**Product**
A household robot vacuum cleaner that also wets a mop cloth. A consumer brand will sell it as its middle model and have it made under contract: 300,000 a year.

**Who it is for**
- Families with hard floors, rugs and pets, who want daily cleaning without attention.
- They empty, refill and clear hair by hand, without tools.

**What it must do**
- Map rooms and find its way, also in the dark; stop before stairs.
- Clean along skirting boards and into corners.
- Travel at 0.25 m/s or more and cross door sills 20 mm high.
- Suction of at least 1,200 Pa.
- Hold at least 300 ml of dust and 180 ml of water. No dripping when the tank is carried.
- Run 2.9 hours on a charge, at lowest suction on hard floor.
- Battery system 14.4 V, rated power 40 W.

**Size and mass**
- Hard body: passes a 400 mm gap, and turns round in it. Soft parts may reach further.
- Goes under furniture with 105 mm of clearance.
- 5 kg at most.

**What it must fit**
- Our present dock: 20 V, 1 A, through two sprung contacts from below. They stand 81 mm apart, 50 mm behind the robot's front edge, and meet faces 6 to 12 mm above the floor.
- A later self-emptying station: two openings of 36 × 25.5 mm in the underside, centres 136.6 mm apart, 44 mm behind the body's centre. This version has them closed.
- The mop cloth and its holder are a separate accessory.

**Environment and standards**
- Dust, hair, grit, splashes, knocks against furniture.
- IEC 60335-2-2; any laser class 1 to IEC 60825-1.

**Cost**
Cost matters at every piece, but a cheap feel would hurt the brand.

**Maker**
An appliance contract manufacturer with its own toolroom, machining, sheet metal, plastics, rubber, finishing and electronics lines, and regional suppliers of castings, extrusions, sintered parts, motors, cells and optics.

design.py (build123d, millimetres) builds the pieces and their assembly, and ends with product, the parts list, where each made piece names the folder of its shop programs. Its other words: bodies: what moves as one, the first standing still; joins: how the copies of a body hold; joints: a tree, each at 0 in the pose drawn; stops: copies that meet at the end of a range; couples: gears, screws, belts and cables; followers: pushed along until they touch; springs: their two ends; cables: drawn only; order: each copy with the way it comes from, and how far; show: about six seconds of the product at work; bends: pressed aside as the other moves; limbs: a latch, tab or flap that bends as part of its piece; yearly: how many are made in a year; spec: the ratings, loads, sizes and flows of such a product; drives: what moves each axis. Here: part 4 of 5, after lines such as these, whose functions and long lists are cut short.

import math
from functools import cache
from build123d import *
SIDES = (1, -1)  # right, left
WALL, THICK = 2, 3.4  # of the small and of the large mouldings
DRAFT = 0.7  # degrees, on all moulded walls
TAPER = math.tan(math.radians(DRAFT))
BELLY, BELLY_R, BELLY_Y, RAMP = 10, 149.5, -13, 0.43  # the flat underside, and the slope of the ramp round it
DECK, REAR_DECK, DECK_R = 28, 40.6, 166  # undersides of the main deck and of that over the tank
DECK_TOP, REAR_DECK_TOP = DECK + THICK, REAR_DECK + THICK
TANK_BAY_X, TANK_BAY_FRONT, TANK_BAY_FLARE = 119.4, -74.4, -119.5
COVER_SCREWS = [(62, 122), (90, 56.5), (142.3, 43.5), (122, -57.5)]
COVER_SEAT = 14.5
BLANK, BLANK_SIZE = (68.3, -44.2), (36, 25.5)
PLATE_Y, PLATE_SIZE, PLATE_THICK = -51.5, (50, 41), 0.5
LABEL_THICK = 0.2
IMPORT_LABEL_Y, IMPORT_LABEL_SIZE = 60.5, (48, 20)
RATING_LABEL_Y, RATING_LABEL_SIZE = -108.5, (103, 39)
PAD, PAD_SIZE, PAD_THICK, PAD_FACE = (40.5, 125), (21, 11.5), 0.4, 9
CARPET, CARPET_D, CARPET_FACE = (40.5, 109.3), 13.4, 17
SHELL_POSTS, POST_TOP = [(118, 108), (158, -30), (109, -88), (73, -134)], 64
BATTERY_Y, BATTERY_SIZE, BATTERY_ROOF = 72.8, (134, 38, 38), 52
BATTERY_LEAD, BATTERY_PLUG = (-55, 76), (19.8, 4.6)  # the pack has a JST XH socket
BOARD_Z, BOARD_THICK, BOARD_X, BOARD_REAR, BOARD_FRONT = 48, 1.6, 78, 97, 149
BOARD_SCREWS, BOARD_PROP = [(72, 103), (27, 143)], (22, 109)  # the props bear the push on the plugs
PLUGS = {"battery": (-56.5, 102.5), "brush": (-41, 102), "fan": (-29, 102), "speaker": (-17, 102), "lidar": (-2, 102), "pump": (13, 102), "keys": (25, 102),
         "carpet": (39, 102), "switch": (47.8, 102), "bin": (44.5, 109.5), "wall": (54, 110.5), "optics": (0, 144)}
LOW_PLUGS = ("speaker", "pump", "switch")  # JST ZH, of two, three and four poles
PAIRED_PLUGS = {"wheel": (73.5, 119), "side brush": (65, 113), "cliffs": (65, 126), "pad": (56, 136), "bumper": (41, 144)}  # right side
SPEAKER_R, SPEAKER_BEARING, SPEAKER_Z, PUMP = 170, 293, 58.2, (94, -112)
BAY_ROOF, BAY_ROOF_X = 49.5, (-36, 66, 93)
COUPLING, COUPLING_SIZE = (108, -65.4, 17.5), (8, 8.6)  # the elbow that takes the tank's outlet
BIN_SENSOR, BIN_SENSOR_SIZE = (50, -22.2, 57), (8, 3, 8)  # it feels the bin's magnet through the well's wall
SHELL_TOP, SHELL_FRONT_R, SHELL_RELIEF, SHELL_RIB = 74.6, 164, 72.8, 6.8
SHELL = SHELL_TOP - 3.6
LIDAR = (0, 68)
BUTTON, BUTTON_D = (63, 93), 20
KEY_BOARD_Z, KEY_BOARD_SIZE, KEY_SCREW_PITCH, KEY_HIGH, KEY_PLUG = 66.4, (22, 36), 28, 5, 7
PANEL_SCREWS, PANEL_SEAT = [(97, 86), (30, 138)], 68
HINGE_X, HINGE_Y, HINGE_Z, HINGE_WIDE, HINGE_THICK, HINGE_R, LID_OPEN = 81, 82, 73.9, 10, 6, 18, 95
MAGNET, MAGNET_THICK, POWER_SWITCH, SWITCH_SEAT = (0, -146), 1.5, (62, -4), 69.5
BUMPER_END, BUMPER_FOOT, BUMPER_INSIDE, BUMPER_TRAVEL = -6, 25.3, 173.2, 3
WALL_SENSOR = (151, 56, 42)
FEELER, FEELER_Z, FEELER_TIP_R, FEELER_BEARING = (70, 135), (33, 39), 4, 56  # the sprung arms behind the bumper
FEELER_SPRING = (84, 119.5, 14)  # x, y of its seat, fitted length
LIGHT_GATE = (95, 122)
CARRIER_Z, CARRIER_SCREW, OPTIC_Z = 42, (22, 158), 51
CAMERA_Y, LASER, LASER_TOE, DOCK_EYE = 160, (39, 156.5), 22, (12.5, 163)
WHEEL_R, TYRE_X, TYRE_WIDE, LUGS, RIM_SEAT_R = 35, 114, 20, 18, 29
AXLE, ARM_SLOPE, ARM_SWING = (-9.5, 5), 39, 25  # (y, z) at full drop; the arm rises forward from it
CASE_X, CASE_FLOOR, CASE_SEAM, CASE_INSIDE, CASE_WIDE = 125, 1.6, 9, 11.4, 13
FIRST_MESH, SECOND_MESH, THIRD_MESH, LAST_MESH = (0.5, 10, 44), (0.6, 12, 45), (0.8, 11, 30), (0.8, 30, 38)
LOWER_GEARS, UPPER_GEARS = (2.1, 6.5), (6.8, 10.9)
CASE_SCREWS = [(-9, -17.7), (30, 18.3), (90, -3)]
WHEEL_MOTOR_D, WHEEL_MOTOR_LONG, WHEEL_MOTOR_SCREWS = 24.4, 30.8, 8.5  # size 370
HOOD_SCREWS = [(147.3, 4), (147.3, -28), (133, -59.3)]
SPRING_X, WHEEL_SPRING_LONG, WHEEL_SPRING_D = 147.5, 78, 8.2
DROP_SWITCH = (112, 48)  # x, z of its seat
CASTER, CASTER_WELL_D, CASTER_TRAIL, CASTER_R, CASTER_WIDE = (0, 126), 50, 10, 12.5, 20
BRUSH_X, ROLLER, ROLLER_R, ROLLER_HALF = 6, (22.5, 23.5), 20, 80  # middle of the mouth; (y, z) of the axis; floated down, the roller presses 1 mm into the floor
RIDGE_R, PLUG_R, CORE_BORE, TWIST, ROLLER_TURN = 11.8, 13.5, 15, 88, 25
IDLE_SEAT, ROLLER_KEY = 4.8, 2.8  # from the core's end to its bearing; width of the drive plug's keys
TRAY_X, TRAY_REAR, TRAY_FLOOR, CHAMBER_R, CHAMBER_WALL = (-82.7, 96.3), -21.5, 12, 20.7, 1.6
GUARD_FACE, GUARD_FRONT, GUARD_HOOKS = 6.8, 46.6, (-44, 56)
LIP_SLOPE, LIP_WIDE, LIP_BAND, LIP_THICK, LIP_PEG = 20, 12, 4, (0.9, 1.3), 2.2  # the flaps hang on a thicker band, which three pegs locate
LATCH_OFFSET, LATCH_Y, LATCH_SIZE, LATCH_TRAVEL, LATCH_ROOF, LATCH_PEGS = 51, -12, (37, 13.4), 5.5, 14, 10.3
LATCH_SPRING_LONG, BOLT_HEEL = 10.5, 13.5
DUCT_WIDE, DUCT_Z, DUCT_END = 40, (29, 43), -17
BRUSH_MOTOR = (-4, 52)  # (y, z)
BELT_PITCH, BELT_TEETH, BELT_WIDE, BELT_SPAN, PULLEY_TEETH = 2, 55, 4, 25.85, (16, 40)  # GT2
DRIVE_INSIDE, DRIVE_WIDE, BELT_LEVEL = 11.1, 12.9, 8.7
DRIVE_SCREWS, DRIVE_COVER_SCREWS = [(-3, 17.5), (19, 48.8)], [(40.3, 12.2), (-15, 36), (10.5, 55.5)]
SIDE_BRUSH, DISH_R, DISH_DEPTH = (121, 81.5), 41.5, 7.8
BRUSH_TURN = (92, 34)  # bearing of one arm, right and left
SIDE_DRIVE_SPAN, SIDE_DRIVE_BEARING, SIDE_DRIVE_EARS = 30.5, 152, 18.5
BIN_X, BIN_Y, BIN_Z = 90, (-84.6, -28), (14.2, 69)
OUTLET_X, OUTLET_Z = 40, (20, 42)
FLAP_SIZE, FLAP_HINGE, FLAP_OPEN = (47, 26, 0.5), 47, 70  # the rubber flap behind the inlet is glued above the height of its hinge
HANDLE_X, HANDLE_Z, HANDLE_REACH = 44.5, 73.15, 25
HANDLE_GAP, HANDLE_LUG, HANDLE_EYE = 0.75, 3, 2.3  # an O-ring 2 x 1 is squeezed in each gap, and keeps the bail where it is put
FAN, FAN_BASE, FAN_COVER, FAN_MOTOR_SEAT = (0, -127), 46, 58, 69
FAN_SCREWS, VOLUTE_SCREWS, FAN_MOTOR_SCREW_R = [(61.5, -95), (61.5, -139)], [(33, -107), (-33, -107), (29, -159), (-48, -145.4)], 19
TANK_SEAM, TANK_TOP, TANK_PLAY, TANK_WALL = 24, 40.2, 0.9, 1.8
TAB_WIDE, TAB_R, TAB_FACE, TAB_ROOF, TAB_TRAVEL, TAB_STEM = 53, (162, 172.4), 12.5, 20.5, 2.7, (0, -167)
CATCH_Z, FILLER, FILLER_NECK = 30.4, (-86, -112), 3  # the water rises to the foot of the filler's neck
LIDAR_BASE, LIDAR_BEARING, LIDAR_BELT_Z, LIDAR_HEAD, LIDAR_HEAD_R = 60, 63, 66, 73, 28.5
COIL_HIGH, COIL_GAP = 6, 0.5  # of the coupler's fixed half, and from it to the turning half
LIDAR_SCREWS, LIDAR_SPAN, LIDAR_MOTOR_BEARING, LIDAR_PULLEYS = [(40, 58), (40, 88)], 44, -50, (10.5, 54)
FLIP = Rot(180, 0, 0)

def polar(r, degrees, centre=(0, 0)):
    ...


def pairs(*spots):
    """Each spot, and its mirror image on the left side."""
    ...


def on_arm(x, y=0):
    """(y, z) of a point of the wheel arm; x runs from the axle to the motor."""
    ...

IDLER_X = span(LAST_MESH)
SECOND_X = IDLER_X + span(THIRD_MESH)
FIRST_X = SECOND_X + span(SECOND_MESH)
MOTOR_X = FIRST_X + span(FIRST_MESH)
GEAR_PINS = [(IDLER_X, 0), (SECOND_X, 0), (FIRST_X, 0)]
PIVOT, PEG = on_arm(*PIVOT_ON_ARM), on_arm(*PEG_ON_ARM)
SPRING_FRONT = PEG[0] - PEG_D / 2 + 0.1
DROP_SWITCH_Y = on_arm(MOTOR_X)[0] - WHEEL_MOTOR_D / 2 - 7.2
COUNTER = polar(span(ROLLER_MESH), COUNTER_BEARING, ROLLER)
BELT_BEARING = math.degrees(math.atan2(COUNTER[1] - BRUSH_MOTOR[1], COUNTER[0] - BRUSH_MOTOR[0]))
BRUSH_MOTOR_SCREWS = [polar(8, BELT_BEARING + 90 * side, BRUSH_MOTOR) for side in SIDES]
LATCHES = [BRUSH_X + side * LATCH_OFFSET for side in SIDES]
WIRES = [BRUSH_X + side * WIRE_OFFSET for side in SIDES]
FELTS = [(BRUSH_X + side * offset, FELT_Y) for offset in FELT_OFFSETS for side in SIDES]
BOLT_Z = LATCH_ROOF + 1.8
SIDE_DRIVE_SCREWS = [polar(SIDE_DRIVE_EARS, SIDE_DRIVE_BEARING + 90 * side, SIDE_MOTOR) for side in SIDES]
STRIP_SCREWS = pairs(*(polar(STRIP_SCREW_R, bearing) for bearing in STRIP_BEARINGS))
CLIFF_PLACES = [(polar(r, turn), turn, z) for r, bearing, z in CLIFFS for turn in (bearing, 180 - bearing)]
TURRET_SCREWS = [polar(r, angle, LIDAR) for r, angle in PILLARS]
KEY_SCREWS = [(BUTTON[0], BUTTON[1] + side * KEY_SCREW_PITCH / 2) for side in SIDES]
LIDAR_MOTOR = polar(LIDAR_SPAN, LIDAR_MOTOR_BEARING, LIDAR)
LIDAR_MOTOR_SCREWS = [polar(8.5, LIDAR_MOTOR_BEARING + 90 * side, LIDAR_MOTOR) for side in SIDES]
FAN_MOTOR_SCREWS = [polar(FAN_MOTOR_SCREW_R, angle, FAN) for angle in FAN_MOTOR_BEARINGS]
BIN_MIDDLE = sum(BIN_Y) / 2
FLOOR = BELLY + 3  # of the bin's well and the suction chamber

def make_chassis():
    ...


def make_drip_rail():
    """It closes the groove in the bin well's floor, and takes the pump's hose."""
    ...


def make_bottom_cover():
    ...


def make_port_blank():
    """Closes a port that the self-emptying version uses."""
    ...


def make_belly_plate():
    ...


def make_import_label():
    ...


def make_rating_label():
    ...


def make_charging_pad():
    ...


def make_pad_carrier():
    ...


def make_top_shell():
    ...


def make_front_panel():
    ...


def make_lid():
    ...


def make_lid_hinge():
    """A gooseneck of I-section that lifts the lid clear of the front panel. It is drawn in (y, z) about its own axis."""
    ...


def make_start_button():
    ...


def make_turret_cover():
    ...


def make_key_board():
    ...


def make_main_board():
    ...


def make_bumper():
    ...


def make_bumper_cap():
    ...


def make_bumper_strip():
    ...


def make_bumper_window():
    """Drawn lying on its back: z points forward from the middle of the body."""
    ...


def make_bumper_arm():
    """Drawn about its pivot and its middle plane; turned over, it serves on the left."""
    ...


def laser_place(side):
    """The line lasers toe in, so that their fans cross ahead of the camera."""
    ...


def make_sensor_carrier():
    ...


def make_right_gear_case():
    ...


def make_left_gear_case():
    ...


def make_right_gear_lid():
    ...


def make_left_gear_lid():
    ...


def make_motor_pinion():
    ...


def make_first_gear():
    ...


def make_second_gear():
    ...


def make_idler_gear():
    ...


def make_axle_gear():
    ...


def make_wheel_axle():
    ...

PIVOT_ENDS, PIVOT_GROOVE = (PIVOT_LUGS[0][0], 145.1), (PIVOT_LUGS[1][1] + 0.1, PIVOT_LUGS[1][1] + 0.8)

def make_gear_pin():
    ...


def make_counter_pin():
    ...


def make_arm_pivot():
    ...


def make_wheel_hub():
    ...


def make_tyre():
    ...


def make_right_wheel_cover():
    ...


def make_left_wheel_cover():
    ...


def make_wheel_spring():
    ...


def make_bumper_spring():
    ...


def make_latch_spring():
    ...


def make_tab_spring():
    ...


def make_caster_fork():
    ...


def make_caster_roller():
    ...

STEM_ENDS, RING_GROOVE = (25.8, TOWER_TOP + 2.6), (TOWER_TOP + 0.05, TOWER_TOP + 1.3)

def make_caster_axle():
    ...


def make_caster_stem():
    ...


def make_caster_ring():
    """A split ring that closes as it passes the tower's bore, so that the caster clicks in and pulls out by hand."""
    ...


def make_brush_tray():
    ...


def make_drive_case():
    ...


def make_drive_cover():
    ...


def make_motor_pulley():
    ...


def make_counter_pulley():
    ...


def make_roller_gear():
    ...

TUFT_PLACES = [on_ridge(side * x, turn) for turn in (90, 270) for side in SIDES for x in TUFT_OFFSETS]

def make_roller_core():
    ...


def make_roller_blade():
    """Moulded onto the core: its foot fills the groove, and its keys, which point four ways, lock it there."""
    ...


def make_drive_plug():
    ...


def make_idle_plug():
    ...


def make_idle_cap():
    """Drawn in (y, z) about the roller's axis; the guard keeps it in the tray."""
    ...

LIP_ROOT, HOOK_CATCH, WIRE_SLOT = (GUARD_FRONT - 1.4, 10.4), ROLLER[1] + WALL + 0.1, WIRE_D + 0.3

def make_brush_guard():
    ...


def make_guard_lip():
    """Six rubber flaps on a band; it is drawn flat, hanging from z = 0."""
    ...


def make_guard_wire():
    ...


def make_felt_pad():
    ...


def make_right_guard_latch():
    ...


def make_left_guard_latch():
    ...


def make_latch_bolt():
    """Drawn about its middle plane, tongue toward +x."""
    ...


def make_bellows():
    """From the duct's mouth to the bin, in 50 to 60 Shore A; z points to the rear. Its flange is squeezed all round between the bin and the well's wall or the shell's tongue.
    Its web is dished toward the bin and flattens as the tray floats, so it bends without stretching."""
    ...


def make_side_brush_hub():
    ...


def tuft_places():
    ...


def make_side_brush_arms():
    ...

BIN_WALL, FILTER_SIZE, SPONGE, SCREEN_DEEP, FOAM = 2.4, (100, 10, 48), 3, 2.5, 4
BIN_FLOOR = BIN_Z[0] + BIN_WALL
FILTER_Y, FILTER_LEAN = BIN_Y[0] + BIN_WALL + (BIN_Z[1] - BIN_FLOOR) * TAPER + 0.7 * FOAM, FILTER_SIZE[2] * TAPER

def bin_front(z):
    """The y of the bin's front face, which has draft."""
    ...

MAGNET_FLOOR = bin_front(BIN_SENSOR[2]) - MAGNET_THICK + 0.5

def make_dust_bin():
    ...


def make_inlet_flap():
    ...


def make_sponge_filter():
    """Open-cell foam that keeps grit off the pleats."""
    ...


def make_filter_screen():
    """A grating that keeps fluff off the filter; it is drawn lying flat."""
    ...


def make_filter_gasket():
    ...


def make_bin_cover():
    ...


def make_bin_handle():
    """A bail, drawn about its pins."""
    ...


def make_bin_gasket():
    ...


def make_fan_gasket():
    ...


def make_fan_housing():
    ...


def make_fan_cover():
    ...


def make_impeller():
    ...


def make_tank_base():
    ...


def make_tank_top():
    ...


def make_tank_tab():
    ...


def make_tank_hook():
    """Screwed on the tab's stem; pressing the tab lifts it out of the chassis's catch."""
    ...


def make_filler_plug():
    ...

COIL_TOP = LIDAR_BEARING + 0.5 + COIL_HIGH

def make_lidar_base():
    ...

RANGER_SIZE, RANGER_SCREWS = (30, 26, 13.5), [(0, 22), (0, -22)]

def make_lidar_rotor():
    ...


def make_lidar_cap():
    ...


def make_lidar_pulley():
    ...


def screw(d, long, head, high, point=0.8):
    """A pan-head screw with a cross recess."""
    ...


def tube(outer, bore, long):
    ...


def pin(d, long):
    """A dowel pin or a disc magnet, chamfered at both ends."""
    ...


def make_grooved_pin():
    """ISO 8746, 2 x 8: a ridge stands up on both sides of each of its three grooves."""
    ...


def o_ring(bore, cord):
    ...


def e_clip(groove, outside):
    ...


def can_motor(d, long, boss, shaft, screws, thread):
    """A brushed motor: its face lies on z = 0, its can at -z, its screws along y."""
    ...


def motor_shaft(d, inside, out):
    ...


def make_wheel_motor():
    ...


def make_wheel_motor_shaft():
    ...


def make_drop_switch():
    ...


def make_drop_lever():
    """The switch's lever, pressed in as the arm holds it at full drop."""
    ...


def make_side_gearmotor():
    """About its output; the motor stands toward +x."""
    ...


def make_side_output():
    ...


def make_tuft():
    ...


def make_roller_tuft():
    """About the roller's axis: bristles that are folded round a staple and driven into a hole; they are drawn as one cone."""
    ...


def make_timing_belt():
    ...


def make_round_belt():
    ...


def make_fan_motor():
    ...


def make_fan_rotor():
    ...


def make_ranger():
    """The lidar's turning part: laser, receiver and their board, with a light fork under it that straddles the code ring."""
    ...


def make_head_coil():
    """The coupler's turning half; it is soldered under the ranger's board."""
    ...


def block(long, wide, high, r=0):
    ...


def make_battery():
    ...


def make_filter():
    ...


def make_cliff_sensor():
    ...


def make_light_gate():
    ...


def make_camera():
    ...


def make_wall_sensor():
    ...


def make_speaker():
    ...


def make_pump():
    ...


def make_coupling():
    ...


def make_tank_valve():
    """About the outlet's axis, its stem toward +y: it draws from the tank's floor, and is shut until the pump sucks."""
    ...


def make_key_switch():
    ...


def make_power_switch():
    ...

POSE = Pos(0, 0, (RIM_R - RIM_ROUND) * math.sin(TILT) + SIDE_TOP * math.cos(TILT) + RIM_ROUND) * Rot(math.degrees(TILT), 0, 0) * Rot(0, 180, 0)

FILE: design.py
DUCT_MIDDLE, OUTLET_MIDDLE, FEELER_MIDDLE = sum(DUCT_Z) / 2, sum(OUTLET_Z) / 2, sum(FEELER_Z) / 2


def put(spot=(0, 0), z=0, turn=0):
    return POSE * Pos(spot[0], spot[1], z) * Rot(0, 0, turn)


def across(x, spot=(0, 0), side=1, turn=0):
    """A place whose z runs to that side from the point (x, y, z)."""
    return POSE * Plane((x, *spot), x_dir=(0, *polar(1, turn)), z_dir=(side, 0, 0)).location


def arm(side, spot=(0, 0), z=0):
    return across(side * (CASE_X + z), on_arm(*spot), side, ARM_SLOPE)


def drive(spot=(0, 0), z=0, turn=0):
    return across(TRAY_X[0] + z, spot, 1, turn)


def roller(turn=0):
    return POSE * Pos(BRUSH_X, *ROLLER) * Rot(ROLLER_TURN - 90 + turn, 0, 0)


def filter_seat(y, z):
    return put((0, FILTER_Y), BIN_FLOOR) * Rot(DRAFT, 0, 0) * Pos(0, y, z)


def flap_seat():
    return put((BRUSH_X, bin_front(FLAP_HINGE) - BIN_WALL), FLAP_HINGE) * Rot(90 - DRAFT, 0, 0)


def side_brush(side):
    return put((side * SIDE_BRUSH[0], SIDE_BRUSH[1]), 0, BRUSH_TURN[SIDES.index(side)])


if __name__ == "__main__":
    big_screw, small_screw, long_screw = screw(2.9, 9.5, 5.5, 2.41), screw(2.2, 6.5, 4.2, 1.83), screw(2.2, 9.5, 4.2, 1.83)
    motor_screw, fine_screw, switch_screw = screw(2.5, 4, 5, 2.1, 0.15), screw(2, 4, 4, 1.6, 0.15), screw(1.9, 10, 3.6, 1.58)
    blank, pad, carrier, hinge, feeler = make_port_blank(), make_charging_pad(), make_pad_carrier(), make_lid_hinge(), make_bumper_arm()
    pinion, first, second, idler, last = make_motor_pinion(), make_first_gear(), make_second_gear(), make_idler_gear(), make_axle_gear()
    axle, hub, tyre, wheel_motor, wheel_shaft = make_wheel_axle(), make_wheel_hub(), make_tyre(), make_wheel_motor(), make_wheel_motor_shaft()
    blade, bristles, wire, felt, bolt = make_roller_blade(), make_roller_tuft(), make_guard_wire(), make_felt_pad(), make_latch_bolt()
    brush_hub, brush_arms, tuft, gearmotor, output = make_side_brush_hub(), make_side_brush_arms(), make_tuft(), make_side_gearmotor(), make_side_output()
    wheel_spring, bumper_spring, latch_spring = make_wheel_spring(), make_bumper_spring(), make_latch_spring()
    cliff, gate, drop_switch, bush, gear_pin, magnet = make_cliff_sensor(), make_light_gate(), make_drop_switch(), tube(9, 5, 5), make_gear_pin(), pin(6, MAGNET_THICK)
    assembly = Compound(children=[
        POSE * make_chassis(),  # Chassis-1
        POSE * make_bottom_cover(),  # Bottom cover-1
        *[put(spot, COVER_SEAT) * FLIP * big_screw for spot in pairs(*COVER_SCREWS)],  # Cover screw
        *[put(spot, BELLY) * blank for spot in pairs(BLANK)],  # Port blank
        put((0, PLATE_Y), BELLY - PLATE_THICK) * make_belly_plate(),  # Belly plate-1
        put((0, IMPORT_LABEL_Y), BELLY - LABEL_THICK) * make_import_label(),  # Import label-1
        put((0, RATING_LABEL_Y), BELLY - LABEL_THICK) * make_rating_label(),  # Rating label-1
        *[put(spot, PAD_FACE) * carrier for spot in pairs(PAD)],  # Pad carrier
        *[put(spot, PAD_FACE - PAD_THICK) * pad for spot in pairs(PAD)],  # Charging pad
        *[put(spot, DECK_TOP) * big_screw for spot in pairs(PAD)],  # Pad screw
        *[put(spot, lens, turn) * cliff for spot, turn, lens in CLIFF_PLACES[:4]],  # Cliff sensor
        *[put(spot, lens, turn) * cliff for spot, turn, lens in CLIFF_PLACES[4:]],  # Rear cliff sensor
        put(CARPET, CARPET_FACE) * pin(10, 7),  # Carpet sensor-1
        put((0, BATTERY_Y), BATTERY_ROOF - BATTERY_SIZE[2] - 0.2) * make_battery(),  # Battery-1
        put(BATTERY_LEAD, BATTERY_ROOF - 3.2) * block(*BATTERY_PLUG, 7.7),  # Battery plug-1
        put(z=BOARD_Z) * make_main_board(),  # Main board-1
        *[put(spot, BOARD_Z + BOARD_THICK) * big_screw for spot in pairs(*BOARD_SCREWS)],  # Board screw
        put(polar(SPEAKER_R + (SPEAKER_Z - REAR_DECK_TOP) * TAPER, SPEAKER_BEARING), SPEAKER_Z, SPEAKER_BEARING) * Rot(0, DRAFT - 90, 0) * make_speaker(),  # Speaker-1
        put(PUMP, REAR_DECK_TOP, 90) * make_pump(),  # Water pump-1
        put(z=FLOOR) * make_drip_rail(),  # Drip rail-1
        put(BIN_SENSOR, BAY_ROOF + THICK) * block(*BIN_SENSOR_SIZE),  # Bin sensor-1
        put(COUPLING) * make_coupling(),  # Water coupling-1
        POSE * make_top_shell(),  # Top shell-1
        *[put(spot, POST_TOP - WALL) * FLIP * big_screw for spot in pairs(*SHELL_POSTS)],  # Shell screw
        POSE * make_front_panel(),  # Front panel-1
        *[put(spot, PANEL_SEAT) * FLIP * small_screw for spot in pairs(*PANEL_SCREWS)],  # Panel screw
        POSE * make_lid(),  # Lid-1
        *[across(side * HINGE_X, (HINGE_Y, HINGE_Z)) * hinge for side in SIDES],  # Lid hinge
        *[put(MAGNET, z) * magnet for z in (SHELL_TOP - MAGNET_THICK, SHELL_TOP + 0.2)],  # Magnet
        put(BUTTON) * make_start_button(),  # Start button-1
        put(BUTTON, KEY_BOARD_Z) * make_key_board(),  # Key board-1
        put(BUTTON, KEY_BOARD_Z + BOARD_THICK) * make_key_switch(),  # Key switch-1
        put(BUTTON, KEY_BOARD_Z + BOARD_THICK + 2.5) * tube(3.5, 0, KEY_HIGH - 2.5),  # Key switch plunger-1
        *[put(spot, KEY_BOARD_Z) * FLIP * small_screw for spot in KEY_SCREWS],  # Key board screw
        put(POWER_SWITCH, SWITCH_SEAT) * make_power_switch(),  # Power switch-1
        put(LIDAR) * make_turret_cover(),  # Turret cover-1
        *[put(spot, SHELL) * FLIP * long_screw for spot in TURRET_SCREWS],  # Turret screw
        POSE * make_bumper(),  # Bumper-1
        POSE * make_bumper_cap(),  # Bumper cap-1
        POSE * Rot(-90, 0, 0) * make_bumper_window(),  # Bumper window-1
        POSE * make_bumper_strip(),  # Bumper strip-1
        *[put(spot, BUMPER_FOOT) * FLIP * long_screw for spot in STRIP_SCREWS],  # Strip screw
        *[put(spot, FEELER_MIDDLE) * Rot(0, turn, 0) * feeler for spot, turn in zip(pairs(FEELER), (0, 180))],  # Bumper arm
        *[put(spot, FEELER_Z[1] + 0.3) * tube(7, 3.2, 0.5) for spot in pairs(FEELER)],  # Bumper arm washer
        *[put(spot, FEELER_Z[1] + 0.8) * big_screw for spot in pairs(FEELER)],  # Bumper arm screw
        *[put(spot, FEELER_MIDDLE) * Rot(-90, 0, 0) * bumper_spring for spot in pairs(FEELER_SPRING[:2])],  # Bumper spring
        *[put(spot, DECK_TOP) * gate for spot in pairs(LIGHT_GATE)],  # Light gate
        put(WALL_SENSOR, DECK_TOP) * make_wall_sensor(),  # Wall sensor-1
        POSE * make_sensor_carrier(),  # Sensor carrier-1
        *[put(spot, CARRIER_Z + WALL) * big_screw for spot in pairs(CARRIER_SCREW)],  # Carrier screw
        put((0, CAMERA_Y), CARRIER_Z + WALL) * make_camera(),  # Camera-1
        *[POSE * laser_place(side) * Pos(0, 0, -7) * pin(7, 14) for side in SIDES],  # Line laser
        *[put(spot, CARRIER_Z + WALL) * block(6, 5, 7, 1) for spot in pairs(DOCK_EYE)],  # Dock receiver
        arm(1) * make_right_gear_case(),  # Right gear case-1
        arm(-1) * make_left_gear_case(),  # Left gear case-1
        arm(1) * make_right_gear_lid(),  # Right gear lid-1
        arm(-1) * make_left_gear_lid(),  # Left gear lid-1
        *[arm(side, spot, CASE_WIDE) * long_screw for side in SIDES for spot in CASE_SCREWS],  # Gear lid screw
        *[arm(side, z=z) * bush for side in SIDES for z in (CASE_FLOOR - 5, UPPER_GEARS[0])],  # Axle bush
        *[arm(side, spot) * gear_pin for side in SIDES for spot in GEAR_PINS],  # Gear pin
        *[arm(side, (MOTOR_X, 0)) * wheel_motor for side in SIDES],  # Wheel motor
        *[arm(side, (MOTOR_X, 0)) * wheel_shaft for side in SIDES],  # Wheel motor shaft
        *[arm(side, (MOTOR_X, end * WHEEL_MOTOR_SCREWS), CASE_FLOOR) * motor_screw for side in SIDES for end in SIDES],  # Wheel motor screw
        *[arm(side, (MOTOR_X, 0)) * pinion for side in SIDES],  # Motor pinion
        *[arm(side, (FIRST_X, 0)) * first for side in SIDES],  # First gear
        *[arm(side, (SECOND_X, 0)) * second for side in SIDES],  # Second gear
        *[arm(side, (IDLER_X, 0)) * idler for side in SIDES],  # Idler gear
        *[arm(side) * last for side in SIDES],  # Axle gear
        *[arm(side) * axle for side in SIDES],  # Wheel axle
        *[arm(side, z=TYRE_X - CASE_X) * hub for side in SIDES],  # Wheel hub
        *[arm(side, z=TYRE_X - CASE_X) * tyre for side in SIDES],  # Tyre
        *[across(0, PIVOT, side) * make_arm_pivot() for side in SIDES],  # Arm pivot
        *[across(side * (PIVOT_GROOVE[0] + 0.05), PIVOT, side, -90) * e_clip(3.2, 7) for side in SIDES],  # Pivot clip
        POSE * make_right_wheel_cover(),  # Right wheel cover-1
        POSE * make_left_wheel_cover(),  # Left wheel cover-1
        *[put(spot, DECK_TOP + WALL) * big_screw for spot in pairs(*HOOD_SCREWS)],  # Wheel cover screw
        *[put((side * SPRING_X, SPRING_FRONT), PEG[1]) * Rot(90, 0, 0) * wheel_spring for side in SIDES],  # Wheel spring
        *[put((side * DROP_SWITCH[0], DROP_SWITCH_Y), DROP_SWITCH[1]) * drop_switch for side in SIDES],  # Drop switch
        *[put((side * DROP_SWITCH[0], DROP_SWITCH_Y), DROP_SWITCH[1]) * make_drop_lever() for side in SIDES],  # Drop switch lever
        *[put((side * DROP_SWITCH[0] + end * 3.25, DROP_SWITCH_Y), DROP_SWITCH[1] + 5.8) * switch_screw for side in SIDES for end in SIDES],  # Drop switch screw
        put(CASTER) * make_caster_fork(),  # Caster fork-1
        put(CASTER) * make_caster_stem(),  # Caster stem-1
        put(CASTER, RING_GROOVE[0]) * make_caster_ring(),  # Caster ring-1
        put(CASTER, CASTER_R) * Pos(CASTER_TRAIL, 0) * Rot(90, 0, 0) * make_caster_roller(),  # Caster roller-1
        put(CASTER, CASTER_R) * Pos(CASTER_TRAIL, 14) * Rot(90, 0, 0) * make_caster_axle(),  # Caster axle-1
        POSE * make_brush_tray(),  # Brush tray-1
        drive() * make_drive_case(),  # Drive case-1
        *[drive(spot, -CASE_FLOOR) * FLIP * big_screw for spot in DRIVE_SCREWS],  # Drive case screw
        drive() * make_drive_cover(),  # Drive cover-1
        *[drive(spot, -DRIVE_INSIDE) * FLIP * small_screw for spot in DRIVE_COVER_SCREWS],  # Drive cover screw
        drive(BRUSH_MOTOR, 0, BELT_BEARING) * FLIP * can_motor(27.7, 37.8, (10, 2), 2.3, 8, 2.5),  # Brush motor-1
        drive(BRUSH_MOTOR) * FLIP * motor_shaft(2.3, 36.5, 10.7),  # Brush motor shaft-1
        *[drive(spot, -CASE_FLOOR) * FLIP * motor_screw for spot in BRUSH_MOTOR_SCREWS],  # Brush motor screw
        drive(BRUSH_MOTOR) * make_motor_pulley(),  # Motor pulley-1
        drive(BRUSH_MOTOR, -BELT_LEVEL, BELT_BEARING) * make_timing_belt(),  # Timing belt-1
        drive(COUNTER) * make_counter_pulley(),  # Counter pulley-1
        drive(COUNTER) * FLIP * make_counter_pin(),  # Counter pin-1
        drive(ROLLER) * make_roller_gear(),  # Roller gear-1
        drive(ROLLER, -CASE_FLOOR) * tube(16, 10.6, 5),  # Drive bearing outer-1
        drive(ROLLER, -CASE_FLOOR) * tube(10.6, 8, 5),  # Drive bearing inner-1
        roller() * make_roller_core(),  # Roller core-1
        *[roller(turn - TWIST / 2) * blade for turn in (0, 180)],  # Roller blade
        *[roller() * place * bristles for place in TUFT_PLACES],  # Roller tuft
        across(BRUSH_X - ROLLER_HALF, ROLLER, -1) * make_drive_plug(),  # Drive plug-1
        across(BRUSH_X + ROLLER_HALF, ROLLER) * make_idle_plug(),  # Idle plug-1
        across(BRUSH_X + ROLLER_HALF + IDLE_SEAT - 11, ROLLER) * pin(3, 14),  # Idle pin-1
        across(BRUSH_X + ROLLER_HALF + IDLE_SEAT, ROLLER) * tube(4.3, 3, 3),  # Idle bearing inner-1
        across(BRUSH_X + ROLLER_HALF + IDLE_SEAT, ROLLER) * tube(7, 4.3, 3),  # Idle bearing outer-1
        across(BRUSH_X + ROLLER_HALF + IDLE_SEAT, ROLLER) * make_idle_cap(),  # Idle cap-1
        POSE * make_brush_guard(),  # Brush guard-1
        put((BRUSH_X, LIP_ROOT[0]), LIP_ROOT[1]) * Rot(LIP_SLOPE, 0, 0) * make_guard_lip(),  # Guard lip-1
        *[put((x, 0)) * wire for x in WIRES],  # Guard wire
        *[put(spot, GUARD_FACE - 1) * felt for spot in FELTS],  # Felt pad
        put((LATCHES[0], LATCH_Y)) * make_right_guard_latch(),  # Right guard latch-1
        put((LATCHES[1], LATCH_Y)) * make_left_guard_latch(),  # Left guard latch-1
        *[put((x, LATCH_Y), BOLT_Z + 1.8, turn) * bolt for x, turn in zip(LATCHES, (0, 180))],  # Latch bolt
        *[put((x + end * LATCH_PEGS, LATCH_Y), BOLT_Z + 2.1) * small_screw for x in LATCHES for end in SIDES],  # Latch screw
        *[across(x - side * BOLT_HEEL, (LATCH_Y, BOLT_Z + 1.8), -side) * latch_spring for x, side in zip(LATCHES, SIDES)],  # Latch spring

        put((BRUSH_X, DUCT_END - 0.03), DUCT_MIDDLE) * Rot(90 - DRAFT, 0, 0) * make_bellows(),  # Bellows-1
        *[put(spot, 0, turn) * gearmotor for spot, turn in zip(pairs(SIDE_BRUSH), (SIDE_DRIVE_BEARING, 180 - SIDE_DRIVE_BEARING))],  # Side gearmotor
        *[side_brush(side) * output for side in SIDES],  # Side gearmotor output
        *[put(spot, DECK - WALL) * FLIP * big_screw for spot in pairs(*SIDE_DRIVE_SCREWS)],  # Side gearmotor screw
        side_brush(1) * brush_hub,  # Red brush hub-1
        side_brush(-1) * brush_hub,  # Green brush hub-1
        *[side_brush(side) * brush_arms for side in SIDES],  # Side brush arms
        *[side_brush(side) * place * tuft for side in SIDES for place in tuft_places()],  # Bristle tuft
        POSE * make_dust_bin(),  # Dust bin-1
        flap_seat() * make_inlet_flap(),  # Inlet flap-1
        put((BIN_SENSOR[0], MAGNET_FLOOR), BIN_SENSOR[2]) * Rot(-90, 0, 0) * magnet,  # Bin magnet-1
        POSE * make_bin_cover(),  # Bin cover-1
        put((0, BIN_MIDDLE), HANDLE_Z) * make_bin_handle(),  # Bin handle-1
        *[across(side * (HANDLE_X + HANDLE_GAP + HANDLE_LUG + 0.2), (BIN_MIDDLE, HANDLE_Z), side) * make_grooved_pin() for side in SIDES],  # Handle pin
        *[across(side * (HANDLE_X + HANDLE_GAP / 2), (BIN_MIDDLE, HANDLE_Z), side) * o_ring(2, 1) for side in SIDES],  # Handle ring
        filter_seat(FILTER_SIZE[1] / 2, 0) * make_filter(),  # Filter-1
        filter_seat(0, FILTER_SIZE[2] / 2) * Rot(90, 0, 0) * make_filter_gasket(),  # Filter gasket-1
        filter_seat(FILTER_SIZE[1], FILTER_SIZE[2] / 2) * Rot(-90, 0, 0) * make_sponge_filter(),  # Sponge filter-1
        filter_seat(FILTER_SIZE[1] + SPONGE, FILTER_SIZE[2] / 2) * Rot(-90, 0, 0) * make_filter_screen(),  # Filter screen-1
        put((0, BIN_Y[0] + (BIN_Z[1] - OUTLET_MIDDLE) * TAPER), OUTLET_MIDDLE) * Rot(90 + DRAFT, 0, 0) * make_bin_gasket(),  # Bin gasket-1
        POSE * make_fan_housing(),  # Fan housing-1
        put(z=FAN_BASE - 1) * make_fan_gasket(),  # Fan gasket-1
        *[put(spot, FAN_BASE + WALL) * small_screw for spot in pairs(*FAN_SCREWS)],  # Fan screw
        POSE * make_fan_cover(),  # Fan cover-1
        *[put(spot, FAN_COVER + WALL) * small_screw for spot in VOLUTE_SCREWS],  # Fan cover screw
        put(FAN) * make_fan_motor(),  # Fan motor-1
        put(FAN) * make_fan_rotor(),  # Fan motor rotor-1
        *[put(spot, FAN_MOTOR_SEAT + 1.6) * small_screw for spot in FAN_MOTOR_SCREWS],  # Fan motor screw
        put(FAN) * make_impeller(),  # Impeller-1
        POSE * make_tank_base(),  # Tank base-1
        POSE * make_tank_top(),  # Tank top-1
        POSE * make_tank_tab(),  # Tank tab-1
        POSE * make_tank_hook(),  # Tank hook-1
        put(TAB_STEM, CATCH_Z + 2.9) * small_screw,  # Tank hook screw-1
        put(TAB_STEM, TAB_FACE + WALL) * make_tab_spring(),  # Tab spring-1
        put(FILLER, TANK_TOP - WALL) * make_filler_plug(),  # Filler plug-1
        put((COUPLING[0], TANK_BAY_FRONT - TANK_WALL - 1.2), COUPLING[2]) * make_tank_valve(),  # Tank valve-1
        POSE * make_lidar_base(),  # Lidar base-1
        *[put(spot, LIDAR_BASE + WALL) * small_screw for spot in pairs(*LIDAR_SCREWS)],  # Lidar screw
        put(LIDAR, LIDAR_BEARING) * tube(28.8, 25, 7),  # Lidar bearing inner-1
        put(LIDAR, LIDAR_BEARING) * tube(37, 28.8, 7),  # Lidar bearing outer-1
        put(LIDAR, COIL_TOP - COIL_HIGH) * tube(21, 5, COIL_HIGH),  # Lidar coupler-1
        put(LIDAR, LIDAR_HEAD) * make_head_coil(),  # Lidar head coil-1
        put(LIDAR) * make_lidar_rotor(),  # Lidar rotor-1
        put(LIDAR, LIDAR_HEAD) * make_ranger(),  # Lidar ranger-1
        *[put(LIDAR, LIDAR_HEAD + 1.2) * Pos(*spot) * small_screw for spot in RANGER_SCREWS],  # Ranger screw
        put(LIDAR) * make_lidar_cap(),  # Lidar cap-1
        put(LIDAR_MOTOR, LIDAR_BASE, LIDAR_MOTOR_BEARING) * can_motor(24.4, 12.3, (6, 1.2), 2, 8.5, 2),  # Lidar motor-1
        put(LIDAR_MOTOR, LIDAR_BASE) * motor_shaft(2, 11, 8),  # Lidar motor shaft-1
        *[put(spot, LIDAR_BASE + WALL) * fine_screw for spot in LIDAR_MOTOR_SCREWS],  # Lidar motor screw
        put(LIDAR_MOTOR) * make_lidar_pulley(),  # Lidar pulley-1
        put(LIDAR, LIDAR_BELT_Z, LIDAR_MOTOR_BEARING) * make_round_belt(),  # Lidar belt-1
    ])


# ---------------------------------------------------------------- product
def at(x, y, z):
    return [round(v, 3) for v in (POSE * Pos(x, y, z)).position]


def way(x, y, z):
    return [round(v, 6) for v in (POSE * Pos(x, y, z)).position - POSE.position]


RIGHT, LEFT, AHEAD, ASTERN, UP, DOWN = way(1, 0, 0), way(-1, 0, 0), way(0, 1, 0), way(0, -1, 0), way(0, 0, 1), way(0, 0, -1)
HANDS = [(1, 1, "right"), (2, -1, "left")]  # number of the copy, side, word


def copies(name, count, group=1):
    """The names of count copies; group 2 is the second lot of so many."""
    return [f"{name}-{count * (group - 1) + k + 1}" for k in range(count)]


def made(name, material, finish, folder=None, **more):
    return {name: {"folder": folder or name.lower().replace(" ", "_"), "material": material, "finish": finish, **more}}


def bought(name, what, material=None, finish=None, grams=None, **more):
    return {name: {"bought": what, **{key: value for key, value in dict(material=material, finish=finish, grams=grams).items() if value}, **more}}


def face_threads(d, pitch, offset):
    return [{"male": False, "d": d, "pitch": pitch, "from": [0, side * offset, 0], "to": [0, side * offset, -3]} for side in SIDES]


def swivel(name, on, point, axis, **more):
    return {"name": name, "type": "hinge", "on": on, "moves": name, "at": at(*point), "axis": axis, **more}


def slide(name, on, point, axis, travel, **more):
    return {"name": name, "type": "slide", "on": on, "moves": name, "at": at(*point), "axis": axis, "range": [0, travel], **more}


def step(names, source=None, travel=30, **more):
    return {"put": [names] if isinstance(names, str) else names, **({"from": source, "travel": travel} if source else {}), **more}


def group(name, *steps):
    return {"group": name, "steps": list(steps)}


def lead(d, colour, *points, body="frame", side=1, offset=(0, 0)):
    """A sheathed cable or a hose through points of the right side, or offset beside them between its ends; its first point is on the body named."""
    points = [Vector(side * x, y, z) for x, y, z in points]
    headings = [((b - a).normalized() + (c - b).normalized()).normalized() for a, b, c in zip([2 * points[0] - points[1], *points], points, [*points[1:], 2 * points[-1] - points[-2]])]
    beside, through = Vector(side, 1, 1), []
    for k, (point, heading) in enumerate(zip(points, headings)):
        if 0 < k < len(points) - 1:
            beside = (beside - heading * beside.dot(heading)).normalized()
            point += beside * offset[0] + heading.cross(beside) * side * offset[1]
        through.append(["frame" if k else body, at(*point), way(*heading)])
    return {"d": d, "finish": colour, "through": through}


def twin(d, apart, pins, first, *points, side=1, **more):
    """A red and a black wire side by side: from the terminals at first + apart and first - apart, to the pins that lie (x, y) off the middle of a plug.
    A third pin takes a thin white lead with the signal lines."""
    cores = [(d, "red", 1, (d / 2, 0)), (d, "black", -1, (-d / 2, 0)), (0.9, "white", 0, (0, 0.6 * d + 0.3))]
    return [lead(size, f"{colour} rubber", Vector(first) + Vector(apart) * sign, *points[:-1], Vector(points[-1]) + Vector(side * x, y), side=side, offset=offset, **more)
            for (size, colour, sign, offset), (x, y) in zip(cores, pins)]


def plug(name, rise=4):
    """The last two points of a lead, straight down into its plug on the main board."""
    x, y = {**PLUGS, **PAIRED_PLUGS}[name]
    return (x, y, BOARD_Z + 9 + rise), (x, y, BOARD_Z + (6.2 if name in LOW_PLUGS else 7.6))


BLACK, WHITE, GREY, YELLOW, IVORY = "#2e2e31 plastic", "#f4f4f2 plastic", "#a4a6a9 plastic", "#f5b400 plastic", "#ece9df plastic"
POM, BIG, SMALL, LONG = "acetal (POM)", "TAPPING 2.9x9.5", "TAPPING 2.2x6.5", "TAPPING 2.2x9.5"
WHEEL_MOTOR = "brushed DC motor 370 with knurled shaft and Hall encoder, 14.4 V, 5600 rpm, 2 A stalled"
BRUSH_MOTOR_NAME = "brushed DC motor 385 with knurled shaft and suppression, 14.4 V, 9000 rpm, 3.5 A stalled"
LIDAR_MOTOR_NAME = "flat brushed DC motor 24 x 12 with knurled shaft, 5 V, 2400 rpm"
SIDE_GEARMOTOR = "DC gear motor 50:1 with flat gear case and sprung square output, 14.4 V, 150 rpm, 0.5 A stalled"
FAN_MOTOR = "brushless outer-rotor fan motor with knurled shaft, driver and tacho, 14.4 V, 25 W, 15000 rpm"
CLIFF_SENSOR, LEVER_SWITCH, PUSH_SWITCH = "infrared reflex sensor pair, 3.3 V", "microswitch with formed lever, 1 A", "SMD push switch with soft actuator, 5 high, 1.6 N, makes at 0.3 and gives 1 mm"
TRAIN = [("idler", "wheel", "Idler gear", "Axle gear", LAST_MESH, IDLER_X), ("second gear", "idler", "Second gear", "Idler gear", THIRD_MESH, SECOND_X),
         ("first gear", "second gear", "First gear", "Second gear", SECOND_MESH, FIRST_X), ("wheel rotor", "first gear", "Motor pinion", "First gear", FIRST_MESH, MOTOR_X)]


def wheel_module(k, side, hand):
    """The steps that build one drive wheel aside."""
    out, back, case, lid = way(side, 0, 0), way(-side, 0, 0), f"{hand.title()} gear case-1", f"{hand.title()} gear lid-1"
    inner, outer = copies("Axle bush", 2, k)
    return [group(f"{hand} axle", step(f"Wheel axle-{k}"), step(f"Axle gear-{k}", out)),
            group(f"{hand} lid", step(lid), step(outer, back)),
            group(f"{hand} wheel", step(f"Wheel hub-{k}"), step(f"Tyre-{k}", in_place="poured")),
            group(f"{hand} module", step(case), step([inner, *copies("Gear pin", 3, k)], out), step([f"Wheel motor-{k}", f"Wheel motor shaft-{k}"], back),
                  step(copies("Wheel motor screw", 2, k), out), *(step(f"{name}-{k}", out) for name in ("Motor pinion", "First gear", "Idler gear", "Second gear")),
                  step(f"@{hand} axle", out, 40), step(f"@{hand} lid", out), step(copies("Gear lid screw", 3, k), out), step(f"@{hand} wheel", back, 40)),
            group(f"{hand} wheel cover", step(f"{hand.title()} wheel cover-1"), step([f"Drop switch-{k}", f"Drop switch lever-{k}"], UP), step(copies("Drop switch screw", 2, k), UP))]


def side_brush_steps(k, hub):
    return [group(f"side brush {k}", step([hub, *copies("Bristle tuft", 3, k)]), step(f"Side brush arms-{k}", in_place="poured")), step(f"@side brush {k}", DOWN)]


def tufting():
    """Each tuft is driven straight into its hole."""
    places = [roller() * place for place in TUFT_PLACES]
    return [step(name, [round(v, 6) for v in (place * Pos(0, 0, 1)).position - place.position], 15) for name, place in zip(ROLLER_TUFTS, places)]


ROLLER_TUFTS = copies("Roller tuft", len(TUFT_PLACES))
product = {
    "name": "DEEBOT OZMO T8 robot vacuum cleaner",
    "yearly": 300000,
    "pieces": {
        **made("Chassis", "PC-ABS V0", BLACK), **made("Bottom cover", "PC-ABS", BLACK), **made("Port blank", "ABS", BLACK), **made("Pad carrier", "ABS", BLACK), **made("Drip rail", "PC-ABS", BLACK),
        **made("Belly plate", "stainless steel 304", "stainless steel"), **made("Charging pad", "brass C260", "nickel"),
        **made("Import label", "PET", WHITE), **made("Rating label", "PET", "#46454a plastic"),
        **made("Main board", "FR4", "green"), **made("Key board", "FR4", "green"),
        **made("Top shell", "PC-ABS", WHITE), **made("Front panel", "PC", WHITE), **made("Lid", "PC", WHITE), **made("Lid hinge", "PC", WHITE),
        **made("Start button", "PC", WHITE), **made("Turret cover", "PC-ABS", WHITE),
        **made("Bumper", "PC-ABS", BLACK), **made("Bumper cap", "PC-ABS", WHITE), **made("Bumper window", "PC", "#17151a plastic"), **made("Bumper strip", "PC-ABS", BLACK),
        **made("Bumper arm", POM, IVORY), **made("Sensor carrier", "PC", BLACK),
        **{name: entry for hand in ("Right", "Left") for part in ("gear case", "gear lid", "wheel cover") for name, entry in made(f"{hand} {part}", "PBT-GF30", BLACK).items()},
        **{name: entry for part in ("Motor pinion", "First gear", "Second gear", "Idler gear", "Axle gear", "Motor pulley", "Counter pulley", "Roller gear", "Lidar pulley",
                                    "Latch bolt", "Tank hook", "Idle cap", "Caster ring") for name, entry in made(part, POM, IVORY).items()},
        **{name: entry for part in ("Wheel axle", "Gear pin", "Arm pivot", "Counter pin", "Caster stem", "Caster axle") for name, entry in made(part, "cold-heading steel C10C", "nickel").items()},
        **made("Wheel hub", POM, BLACK), **made("Tyre", "TPU", "#3a3a3c rubber"),
        **{name: entry for part in ("Wheel", "Bumper", "Latch", "Tab") for name, entry in made(f"{part} spring", "stainless steel 304", "stainless steel").items()},
        **made("Caster fork", "PA6", BLACK), **made("Caster roller", POM, BLACK),
        **made("Brush tray", "PBT-GF30", BLACK), **made("Drive case", "PBT-GF30", BLACK), **made("Drive cover", "PBT-GF30", BLACK),
        **made("Roller core", "PC-ABS", YELLOW), **made("Drive plug", POM, YELLOW), **made("Idle plug", POM, YELLOW), **made("Roller blade", "TPU", "black rubber"),
        **made("Brush guard", "PC-ABS", BLACK), **made("Guard lip", "rubber EPDM", "#3a3a3c rubber"), **made("Guard wire", "stainless steel 304", "stainless steel"),
        **made("Felt pad", "felt", "#9b8a76 felt"), **made("Right guard latch", "ABS", GREY), **made("Left guard latch", "ABS", GREY), **made("Bellows", "rubber EPDM", "black rubber"),
        **made("Red brush hub", "PC-ABS", "#8a3c52 plastic", "side_brush_hub"), **made("Green brush hub", "PC-ABS", "#69733f plastic", "side_brush_hub"),
        **made("Side brush arms", "TPU", "#5c566e rubber"),
        **made("Dust bin", "PC", "clear"), **made("Bin cover", "PC", "clear"), **made("Bin handle", "ABS", GREY), **made("Filter screen", "ABS", GREY), **made("Bin gasket", "foam", "black foam"),
        **made("Filter gasket", "foam", "black foam"), **made("Sponge filter", "foam", "black foam"), **made("Inlet flap", "rubber EPDM", "black rubber"),
        **made("Fan housing", "PBT-GF30", BLACK), **made("Fan cover", "PBT-GF30", BLACK), **made("Impeller", "PA6-GF30", BLACK), **made("Fan gasket", "foam", "black foam"),
        **made("Tank base", "PC-ABS", BLACK), **made("Tank top", "PC-ABS", BLACK), **made("Tank tab", "ABS", BLACK), **made("Filler plug", "silicone", "grey rubber"),
        **made("Lidar base", "PBT-GF30", BLACK), **made("Lidar rotor", "PC-ABS", BLACK), **made("Lidar cap", "PC-ABS", BLACK),
        **bought("Battery", "lithium-ion pack 4S2P 18650, 14.4 V 5.2 Ah, with protection board and thermistor", "lithium-ion cells", "#2d63a8 plastic", 420),
        **bought("Battery plug", "JST XH plug, 7 poles, three for each side of the pack", "PA66", IVORY, 0.7),
        **bought("Wheel motor", WHEEL_MOTOR, "steel", "zinc steel", 62, threads=face_threads(2.5, 0.45, WHEEL_MOTOR_SCREWS)), **bought("Wheel motor shaft", WHEEL_MOTOR, "steel", "steel", 3),
        **bought("Brush motor", BRUSH_MOTOR_NAME, "steel", "zinc steel", 78, threads=face_threads(2.5, 0.45, 8)), **bought("Brush motor shaft", BRUSH_MOTOR_NAME, "steel", "steel", 1.5),
        **bought("Lidar motor", LIDAR_MOTOR_NAME, "steel", "zinc steel", 21.6, threads=face_threads(2, 0.4, 8.5)), **bought("Lidar motor shaft", LIDAR_MOTOR_NAME, "steel", "steel", 0.3),
        **bought("Side gearmotor", SIDE_GEARMOTOR, "ABS and steel", BLACK, 68), **bought("Side gearmotor output", SIDE_GEARMOTOR, "acetal", IVORY, 1),
        **bought("Fan motor", FAN_MOTOR, "steel and copper", "zinc steel", 42), **bought("Fan motor rotor", FAN_MOTOR, "steel", "zinc steel", 20),
        **bought("Water pump", "miniature diaphragm water pump, 5 V 0.2 A", "PP and steel", IVORY, 16),
        **bought("Tank valve", "pick-up elbow with duckbill valve, 2.6 mm stem, opens at 2 kPa", "silicone", "grey rubber", 0.3),
        **bought("Water coupling", "elbow coupling with funnel and grommet, 5 mm socket to 3 mm barb", "silicone", "grey rubber", 1),
        **bought("Lidar ranger", "time-of-flight lidar ranger, class 1, 10 m, with light fork for a code ring", "PC and FR4", BLACK, 30),
        **bought("Lidar coupler", "inductive transmitter in a ferrite pot, 5 V 0.3 A, with infrared data receiver", "ferrite and copper", BLACK, 9),
        **bought("Lidar head coil", "inductive receiver coil in a ferrite pot, with infrared data emitter, on four pins", "ferrite and copper", BLACK, 3),
        **bought("Bin sensor", "Hall switch in a housing, 3.3 V, 4 mT", "PBT", BLACK, 0.4),
        **bought("Camera", "infrared camera module, 3.3 V", "PC and glass", BLACK, 5), **bought("Line laser", "line laser module 850 nm, class 1, 3.3 V 0.1 W", "brass", "brass", 3.5),
        **bought("Dock receiver", "infrared receiver 38 kHz, 3.3 V", "epoxy", BLACK, 0.4), **bought("Wall sensor", "infrared distance sensor, 3.3 V", "PC", BLACK, 4),
        **bought("Cliff sensor", CLIFF_SENSOR, "PC", "#45464a plastic", 2.5), **bought("Rear cliff sensor", CLIFF_SENSOR, "PC", "#a9a8a2 plastic", 2.5),
        **bought("Carpet sensor", "ultrasonic floor sensor 300 kHz, 3.3 V", "aluminium", BLACK, 1.5),
        **bought("Light gate", "slotted optical switch, 3.3 V", "PC", BLACK, 1), **bought("Speaker", "film loudspeaker, 28 across, 8 ohm, 1 W", "zinc steel", "zinc steel", 5.5),
        **bought("Drop switch", LEVER_SWITCH, "PBT", BLACK, 0.5), **bought("Drop switch lever", LEVER_SWITCH, "stainless steel", "stainless steel", 0.1),
        **bought("Key switch", PUSH_SWITCH, "PA6", BLACK, 0.25), **bought("Key switch plunger", PUSH_SWITCH, "PA6", BLACK, 0.03),
        **bought("Power switch", "rectangular rocker switch 15 x 10.5, cut-out 13.5 x 8.5, 1-pole, 3 A", "PA66", "red plastic", 1.9),
        **bought("Filter", "pleated filter cassette H11, 100 x 48 x 10", "paper in a PP frame", "white", 24),
        **bought("Timing belt", f"timing belt GT2, {BELT_WIDE} wide, endless, {BELT_TEETH * BELT_PITCH} long, {BELT_TEETH} teeth", "rubber", "black rubber", 0.6, flexible=True),
        **bought("Lidar belt", "round drive belt 1.5 mm, endless, 190 long", "polyurethane", "black rubber", 0.4, flexible=True),
        **bought("Roller tuft", "tuft of nylon bristles, 0.15 mm, with its staple", "nylon bristles", "#1c1c1e plastic", 0.06, flexible=True),
        **bought("Bristle tuft", "tuft of nylon bristles, 0.2 mm", "nylon bristles", "#6e6862 plastic", 0.3, flexible=True),
        **bought("Axle bush", "sintered bronze bush 5 x 9 x 5", "sintered bronze SINT-A50, oil-soaked", "bronze", 1.45),
        **{f"{name} bearing {ring}": {"bought": f"BEARING {size}"} for name, size in (("Drive", 688), ("Idle", 683), ("Lidar", 6805)) for ring in ("inner", "outer")},
        **bought("Idle pin", "ISO2338 3x14"), **bought("Handle pin", "grooved pin 2 x 8, round head, steel, ISO 8746", "mild steel", "zinc steel", 0.25), **bought("Handle ring", "ORING 2x1"),
        **bought("Pivot clip", "DIN6799 3.2"), **bought("Bumper arm washer", "ISO7089 M3"), **bought("Magnet", f"MAGNET 6x{MAGNET_THICK}"),
        **bought("Bin magnet", f"MAGNET 6x{MAGNET_THICK}"),
        **{f"{name} screw": {"bought": BIG, "finish": "blackened steel"} for name in ("Cover", "Pad", "Board", "Shell", "Bumper arm", "Carrier", "Wheel cover", "Drive case", "Side gearmotor")},
        **{f"{name} screw": {"bought": SMALL, "finish": "blackened steel"} for name in ("Panel", "Key board", "Drive cover", "Latch", "Fan", "Fan cover", "Fan motor", "Tank hook", "Lidar", "Ranger")},
        **{f"{name} screw": {"bought": LONG, "finish": "blackened steel"} for name in ("Gear lid", "Turret", "Strip")},
        **bought("Drop switch screw", "TAPPING 1.9x10"),
        # The motors' screws have a nylon locking patch, which is not drawn
        **bought("Wheel motor screw", "ISO7045 M2.5x4"), **bought("Brush motor screw", "ISO7045 M2.5x4"), **bought("Lidar motor screw", "ISO7045 M2x4"),
    },
    "bodies": {
        "frame": ["Chassis-1"],
        **{name: members for k, side, hand in HANDS for name, members in {
            f"{hand} arm": [f"{hand.title()} gear case-1", f"{hand.title()} gear lid-1", f"Wheel motor-{k}", *copies("Gear lid screw", 3, k), *copies("Axle bush", 2, k),
                            *copies("Gear pin", 3, k), *copies("Wheel motor screw", 2, k)],
            f"{hand} wheel": [f"Wheel axle-{k}", f"Axle gear-{k}", f"Wheel hub-{k}", f"Tyre-{k}"],
            f"{hand} idler": [f"Idler gear-{k}"], f"{hand} second gear": [f"Second gear-{k}"], f"{hand} first gear": [f"First gear-{k}"],
            f"{hand} wheel rotor": [f"Wheel motor shaft-{k}", f"Motor pinion-{k}"],
            f"{hand} side brush": [f"Side gearmotor output-{k}", ("Red", "Green")[k - 1] + " brush hub-1", f"Side brush arms-{k}", *copies("Bristle tuft", 3, k)],
            f"{hand} latch": [f"{hand.title()} guard latch-1", f"Latch bolt-{k}", *copies("Latch screw", 2, k)],
            f"{hand} bumper arm": [f"Bumper arm-{k}"], f"{hand} drop lever": [f"Drop switch lever-{k}"]}.items()},
        "caster": ["Caster fork-1", "Caster stem-1", "Caster ring-1", "Caster axle-1"], "caster roller": ["Caster roller-1"],
        "brush tray": ["Brush tray-1", "Drive case-1", "Drive cover-1", "Brush motor-1", "Counter pin-1", "Timing belt-1", "Drive bearing outer-1", "Idle bearing outer-1", "Idle cap-1",
                       "Brush guard-1", "Guard lip-1", "Bellows-1", *copies("Drive case screw", 2), *copies("Drive cover screw", 3), *copies("Brush motor screw", 2),
                       *copies("Guard wire", 2), *copies("Felt pad", 4), *copies("Latch spring", 2)],
        "main brush": ["Roller core-1", "Drive plug-1", "Idle plug-1", "Idle pin-1", "Roller gear-1", "Drive bearing inner-1", "Idle bearing inner-1", *copies("Roller blade", 2), *ROLLER_TUFTS],
        "counter shaft": ["Counter pulley-1"], "brush rotor": ["Brush motor shaft-1", "Motor pulley-1"],
        "fan": ["Fan motor rotor-1", "Impeller-1"],
        "lidar": ["Lidar rotor-1", "Lidar bearing outer-1", "Lidar ranger-1", "Lidar head coil-1", "Lidar cap-1", *copies("Ranger screw", 2)], "lidar motor": ["Lidar motor shaft-1", "Lidar pulley-1"],
        "bumper": ["Bumper-1", "Bumper cap-1", "Bumper window-1", "Bumper strip-1", *copies("Strip screw", 8)],
        "lid": ["Lid-1", "Magnet-2", *copies("Lid hinge", 2)], "start button": ["Start button-1"], "key plunger": ["Key switch plunger-1"],
        "bin": ["Dust bin-1", "Bin cover-1", "Filter-1", "Filter gasket-1", "Sponge filter-1", "Filter screen-1", "Bin gasket-1", "Inlet flap-1", "Bin magnet-1", *copies("Handle ring", 2)],
        "bin handle": ["Bin handle-1", *copies("Handle pin", 2)],
        "tank": ["Tank base-1", "Tank top-1", "Filler plug-1", "Tank valve-1", "Tab spring-1"], "tank tab": ["Tank tab-1", "Tank hook-1", "Tank hook screw-1"],
    },
    "joins": [
        # Gear pins and counter pin only sit snug: their collars and covers keep them in, and carry their far ends
        *[[name, "Chassis-1", "glue"] for name in (*copies("Port blank", 2), *copies("Cliff sensor", 4), *copies("Rear cliff sensor", 2), *copies("Light gate", 2),
                                                   "Wall sensor-1", "Bin sensor-1", "Water pump-1", "Drip rail-1", "Belly plate-1", "Rating label-1", "Speaker-1", "Carpet sensor-1")],
        ["Import label-1", "Bottom cover-1", "glue"], ["Water coupling-1", "Chassis-1", "press"], ["Battery plug-1", "Battery-1", "press"],
        ["Magnet-1", "Top shell-1", "glue"], ["Magnet-2", "Lid-1", "glue"], ["Power switch-1", "Top shell-1", "snap"], ["Key switch-1", "Key board-1", "solder"],
        ["Bumper cap-1", "Bumper-1", "weld"], ["Bumper window-1", "Bumper-1", "weld"], ["Camera-1", "Sensor carrier-1", "glue"],
        *[join for k, side, hand in HANDS for join in (
            [f"Charging pad-{k}", f"Pad carrier-{k}", "glue"], [f"Pivot clip-{k}", f"Arm pivot-{k}", "snap"], [f"Lid hinge-{k}", "Lid-1", "weld"],
            [f"Line laser-{k}", "Sensor carrier-1", "glue"], [f"Dock receiver-{k}", "Sensor carrier-1", "glue"],
            [f"Axle bush-{2 * k - 1}", f"{hand.title()} gear case-1", "press"], [f"Axle bush-{2 * k}", f"{hand.title()} gear lid-1", "press"],
            *([name, f"{hand.title()} gear case-1", "press"] for name in copies("Gear pin", 3, k)),
            [f"Motor pinion-{k}", f"Wheel motor shaft-{k}", "press"], [f"Axle gear-{k}", f"Wheel axle-{k}", "press"], [f"Wheel hub-{k}", f"Wheel axle-{k}", "press"],
            [f"Tyre-{k}", f"Wheel hub-{k}", "overmould"],
            [("Red", "Green")[k - 1] + " brush hub-1", f"Side gearmotor output-{k}", "press"], [f"Side brush arms-{k}", ("Red", "Green")[k - 1] + " brush hub-1", "overmould"],
            *([f"Side brush arms-{k}", name, "overmould"] for name in copies("Bristle tuft", 3, k)),
            [f"Roller blade-{k}", "Roller core-1", "overmould"], [f"Guard wire-{k}", "Brush guard-1", "glue"], [f"Handle pin-{k}", "Bin handle-1", "press"])],
        ["Caster stem-1", "Caster fork-1", "press"], ["Caster axle-1", "Caster fork-1", "press"], ["Caster ring-1", "Caster stem-1", "snap"],
        ["Counter pin-1", "Drive case-1", "press"], ["Drive bearing outer-1", "Drive case-1", "press"], ["Roller gear-1", "Drive bearing inner-1", "press"],
        ["Motor pulley-1", "Brush motor shaft-1", "press"], ["Drive plug-1", "Roller core-1", "press"], ["Idle plug-1", "Roller core-1", "press"], ["Idle pin-1", "Idle plug-1", "press"],
        ["Idle bearing inner-1", "Idle pin-1", "press"], ["Idle bearing outer-1", "Idle cap-1", "press"], *[[name, "Roller core-1", "press"] for name in ROLLER_TUFTS],
        ["Brush guard-1", "Brush tray-1", "snap"], ["Guard lip-1", "Brush guard-1", "glue"], *[[name, "Brush guard-1", "glue"] for name in copies("Felt pad", 4)], ["Bellows-1", "Brush tray-1", "glue"],
        ["Bin cover-1", "Dust bin-1", "snap"], ["Filter gasket-1", "Filter-1", "glue"], ["Bin gasket-1", "Dust bin-1", "glue"], ["Fan gasket-1", "Fan housing-1", "glue"], ["Impeller-1", "Fan motor rotor-1", "press"],
        ["Inlet flap-1", "Dust bin-1", "glue"], ["Bin magnet-1", "Dust bin-1", "glue"],
        ["Tank top-1", "Tank base-1", "weld"], ["Filler plug-1", "Tank top-1", "press"], ["Tank valve-1", "Tank base-1", "press"],
        ["Lidar bearing inner-1", "Lidar base-1", "glue"], ["Lidar bearing outer-1", "Lidar rotor-1", "glue"], ["Lidar coupler-1", "Lidar base-1", "glue"],
        ["Lidar head coil-1", "Lidar ranger-1", "solder"], ["Lidar cap-1", "Lidar rotor-1", "glue"], ["Lidar pulley-1", "Lidar motor shaft-1", "press"],
    ],
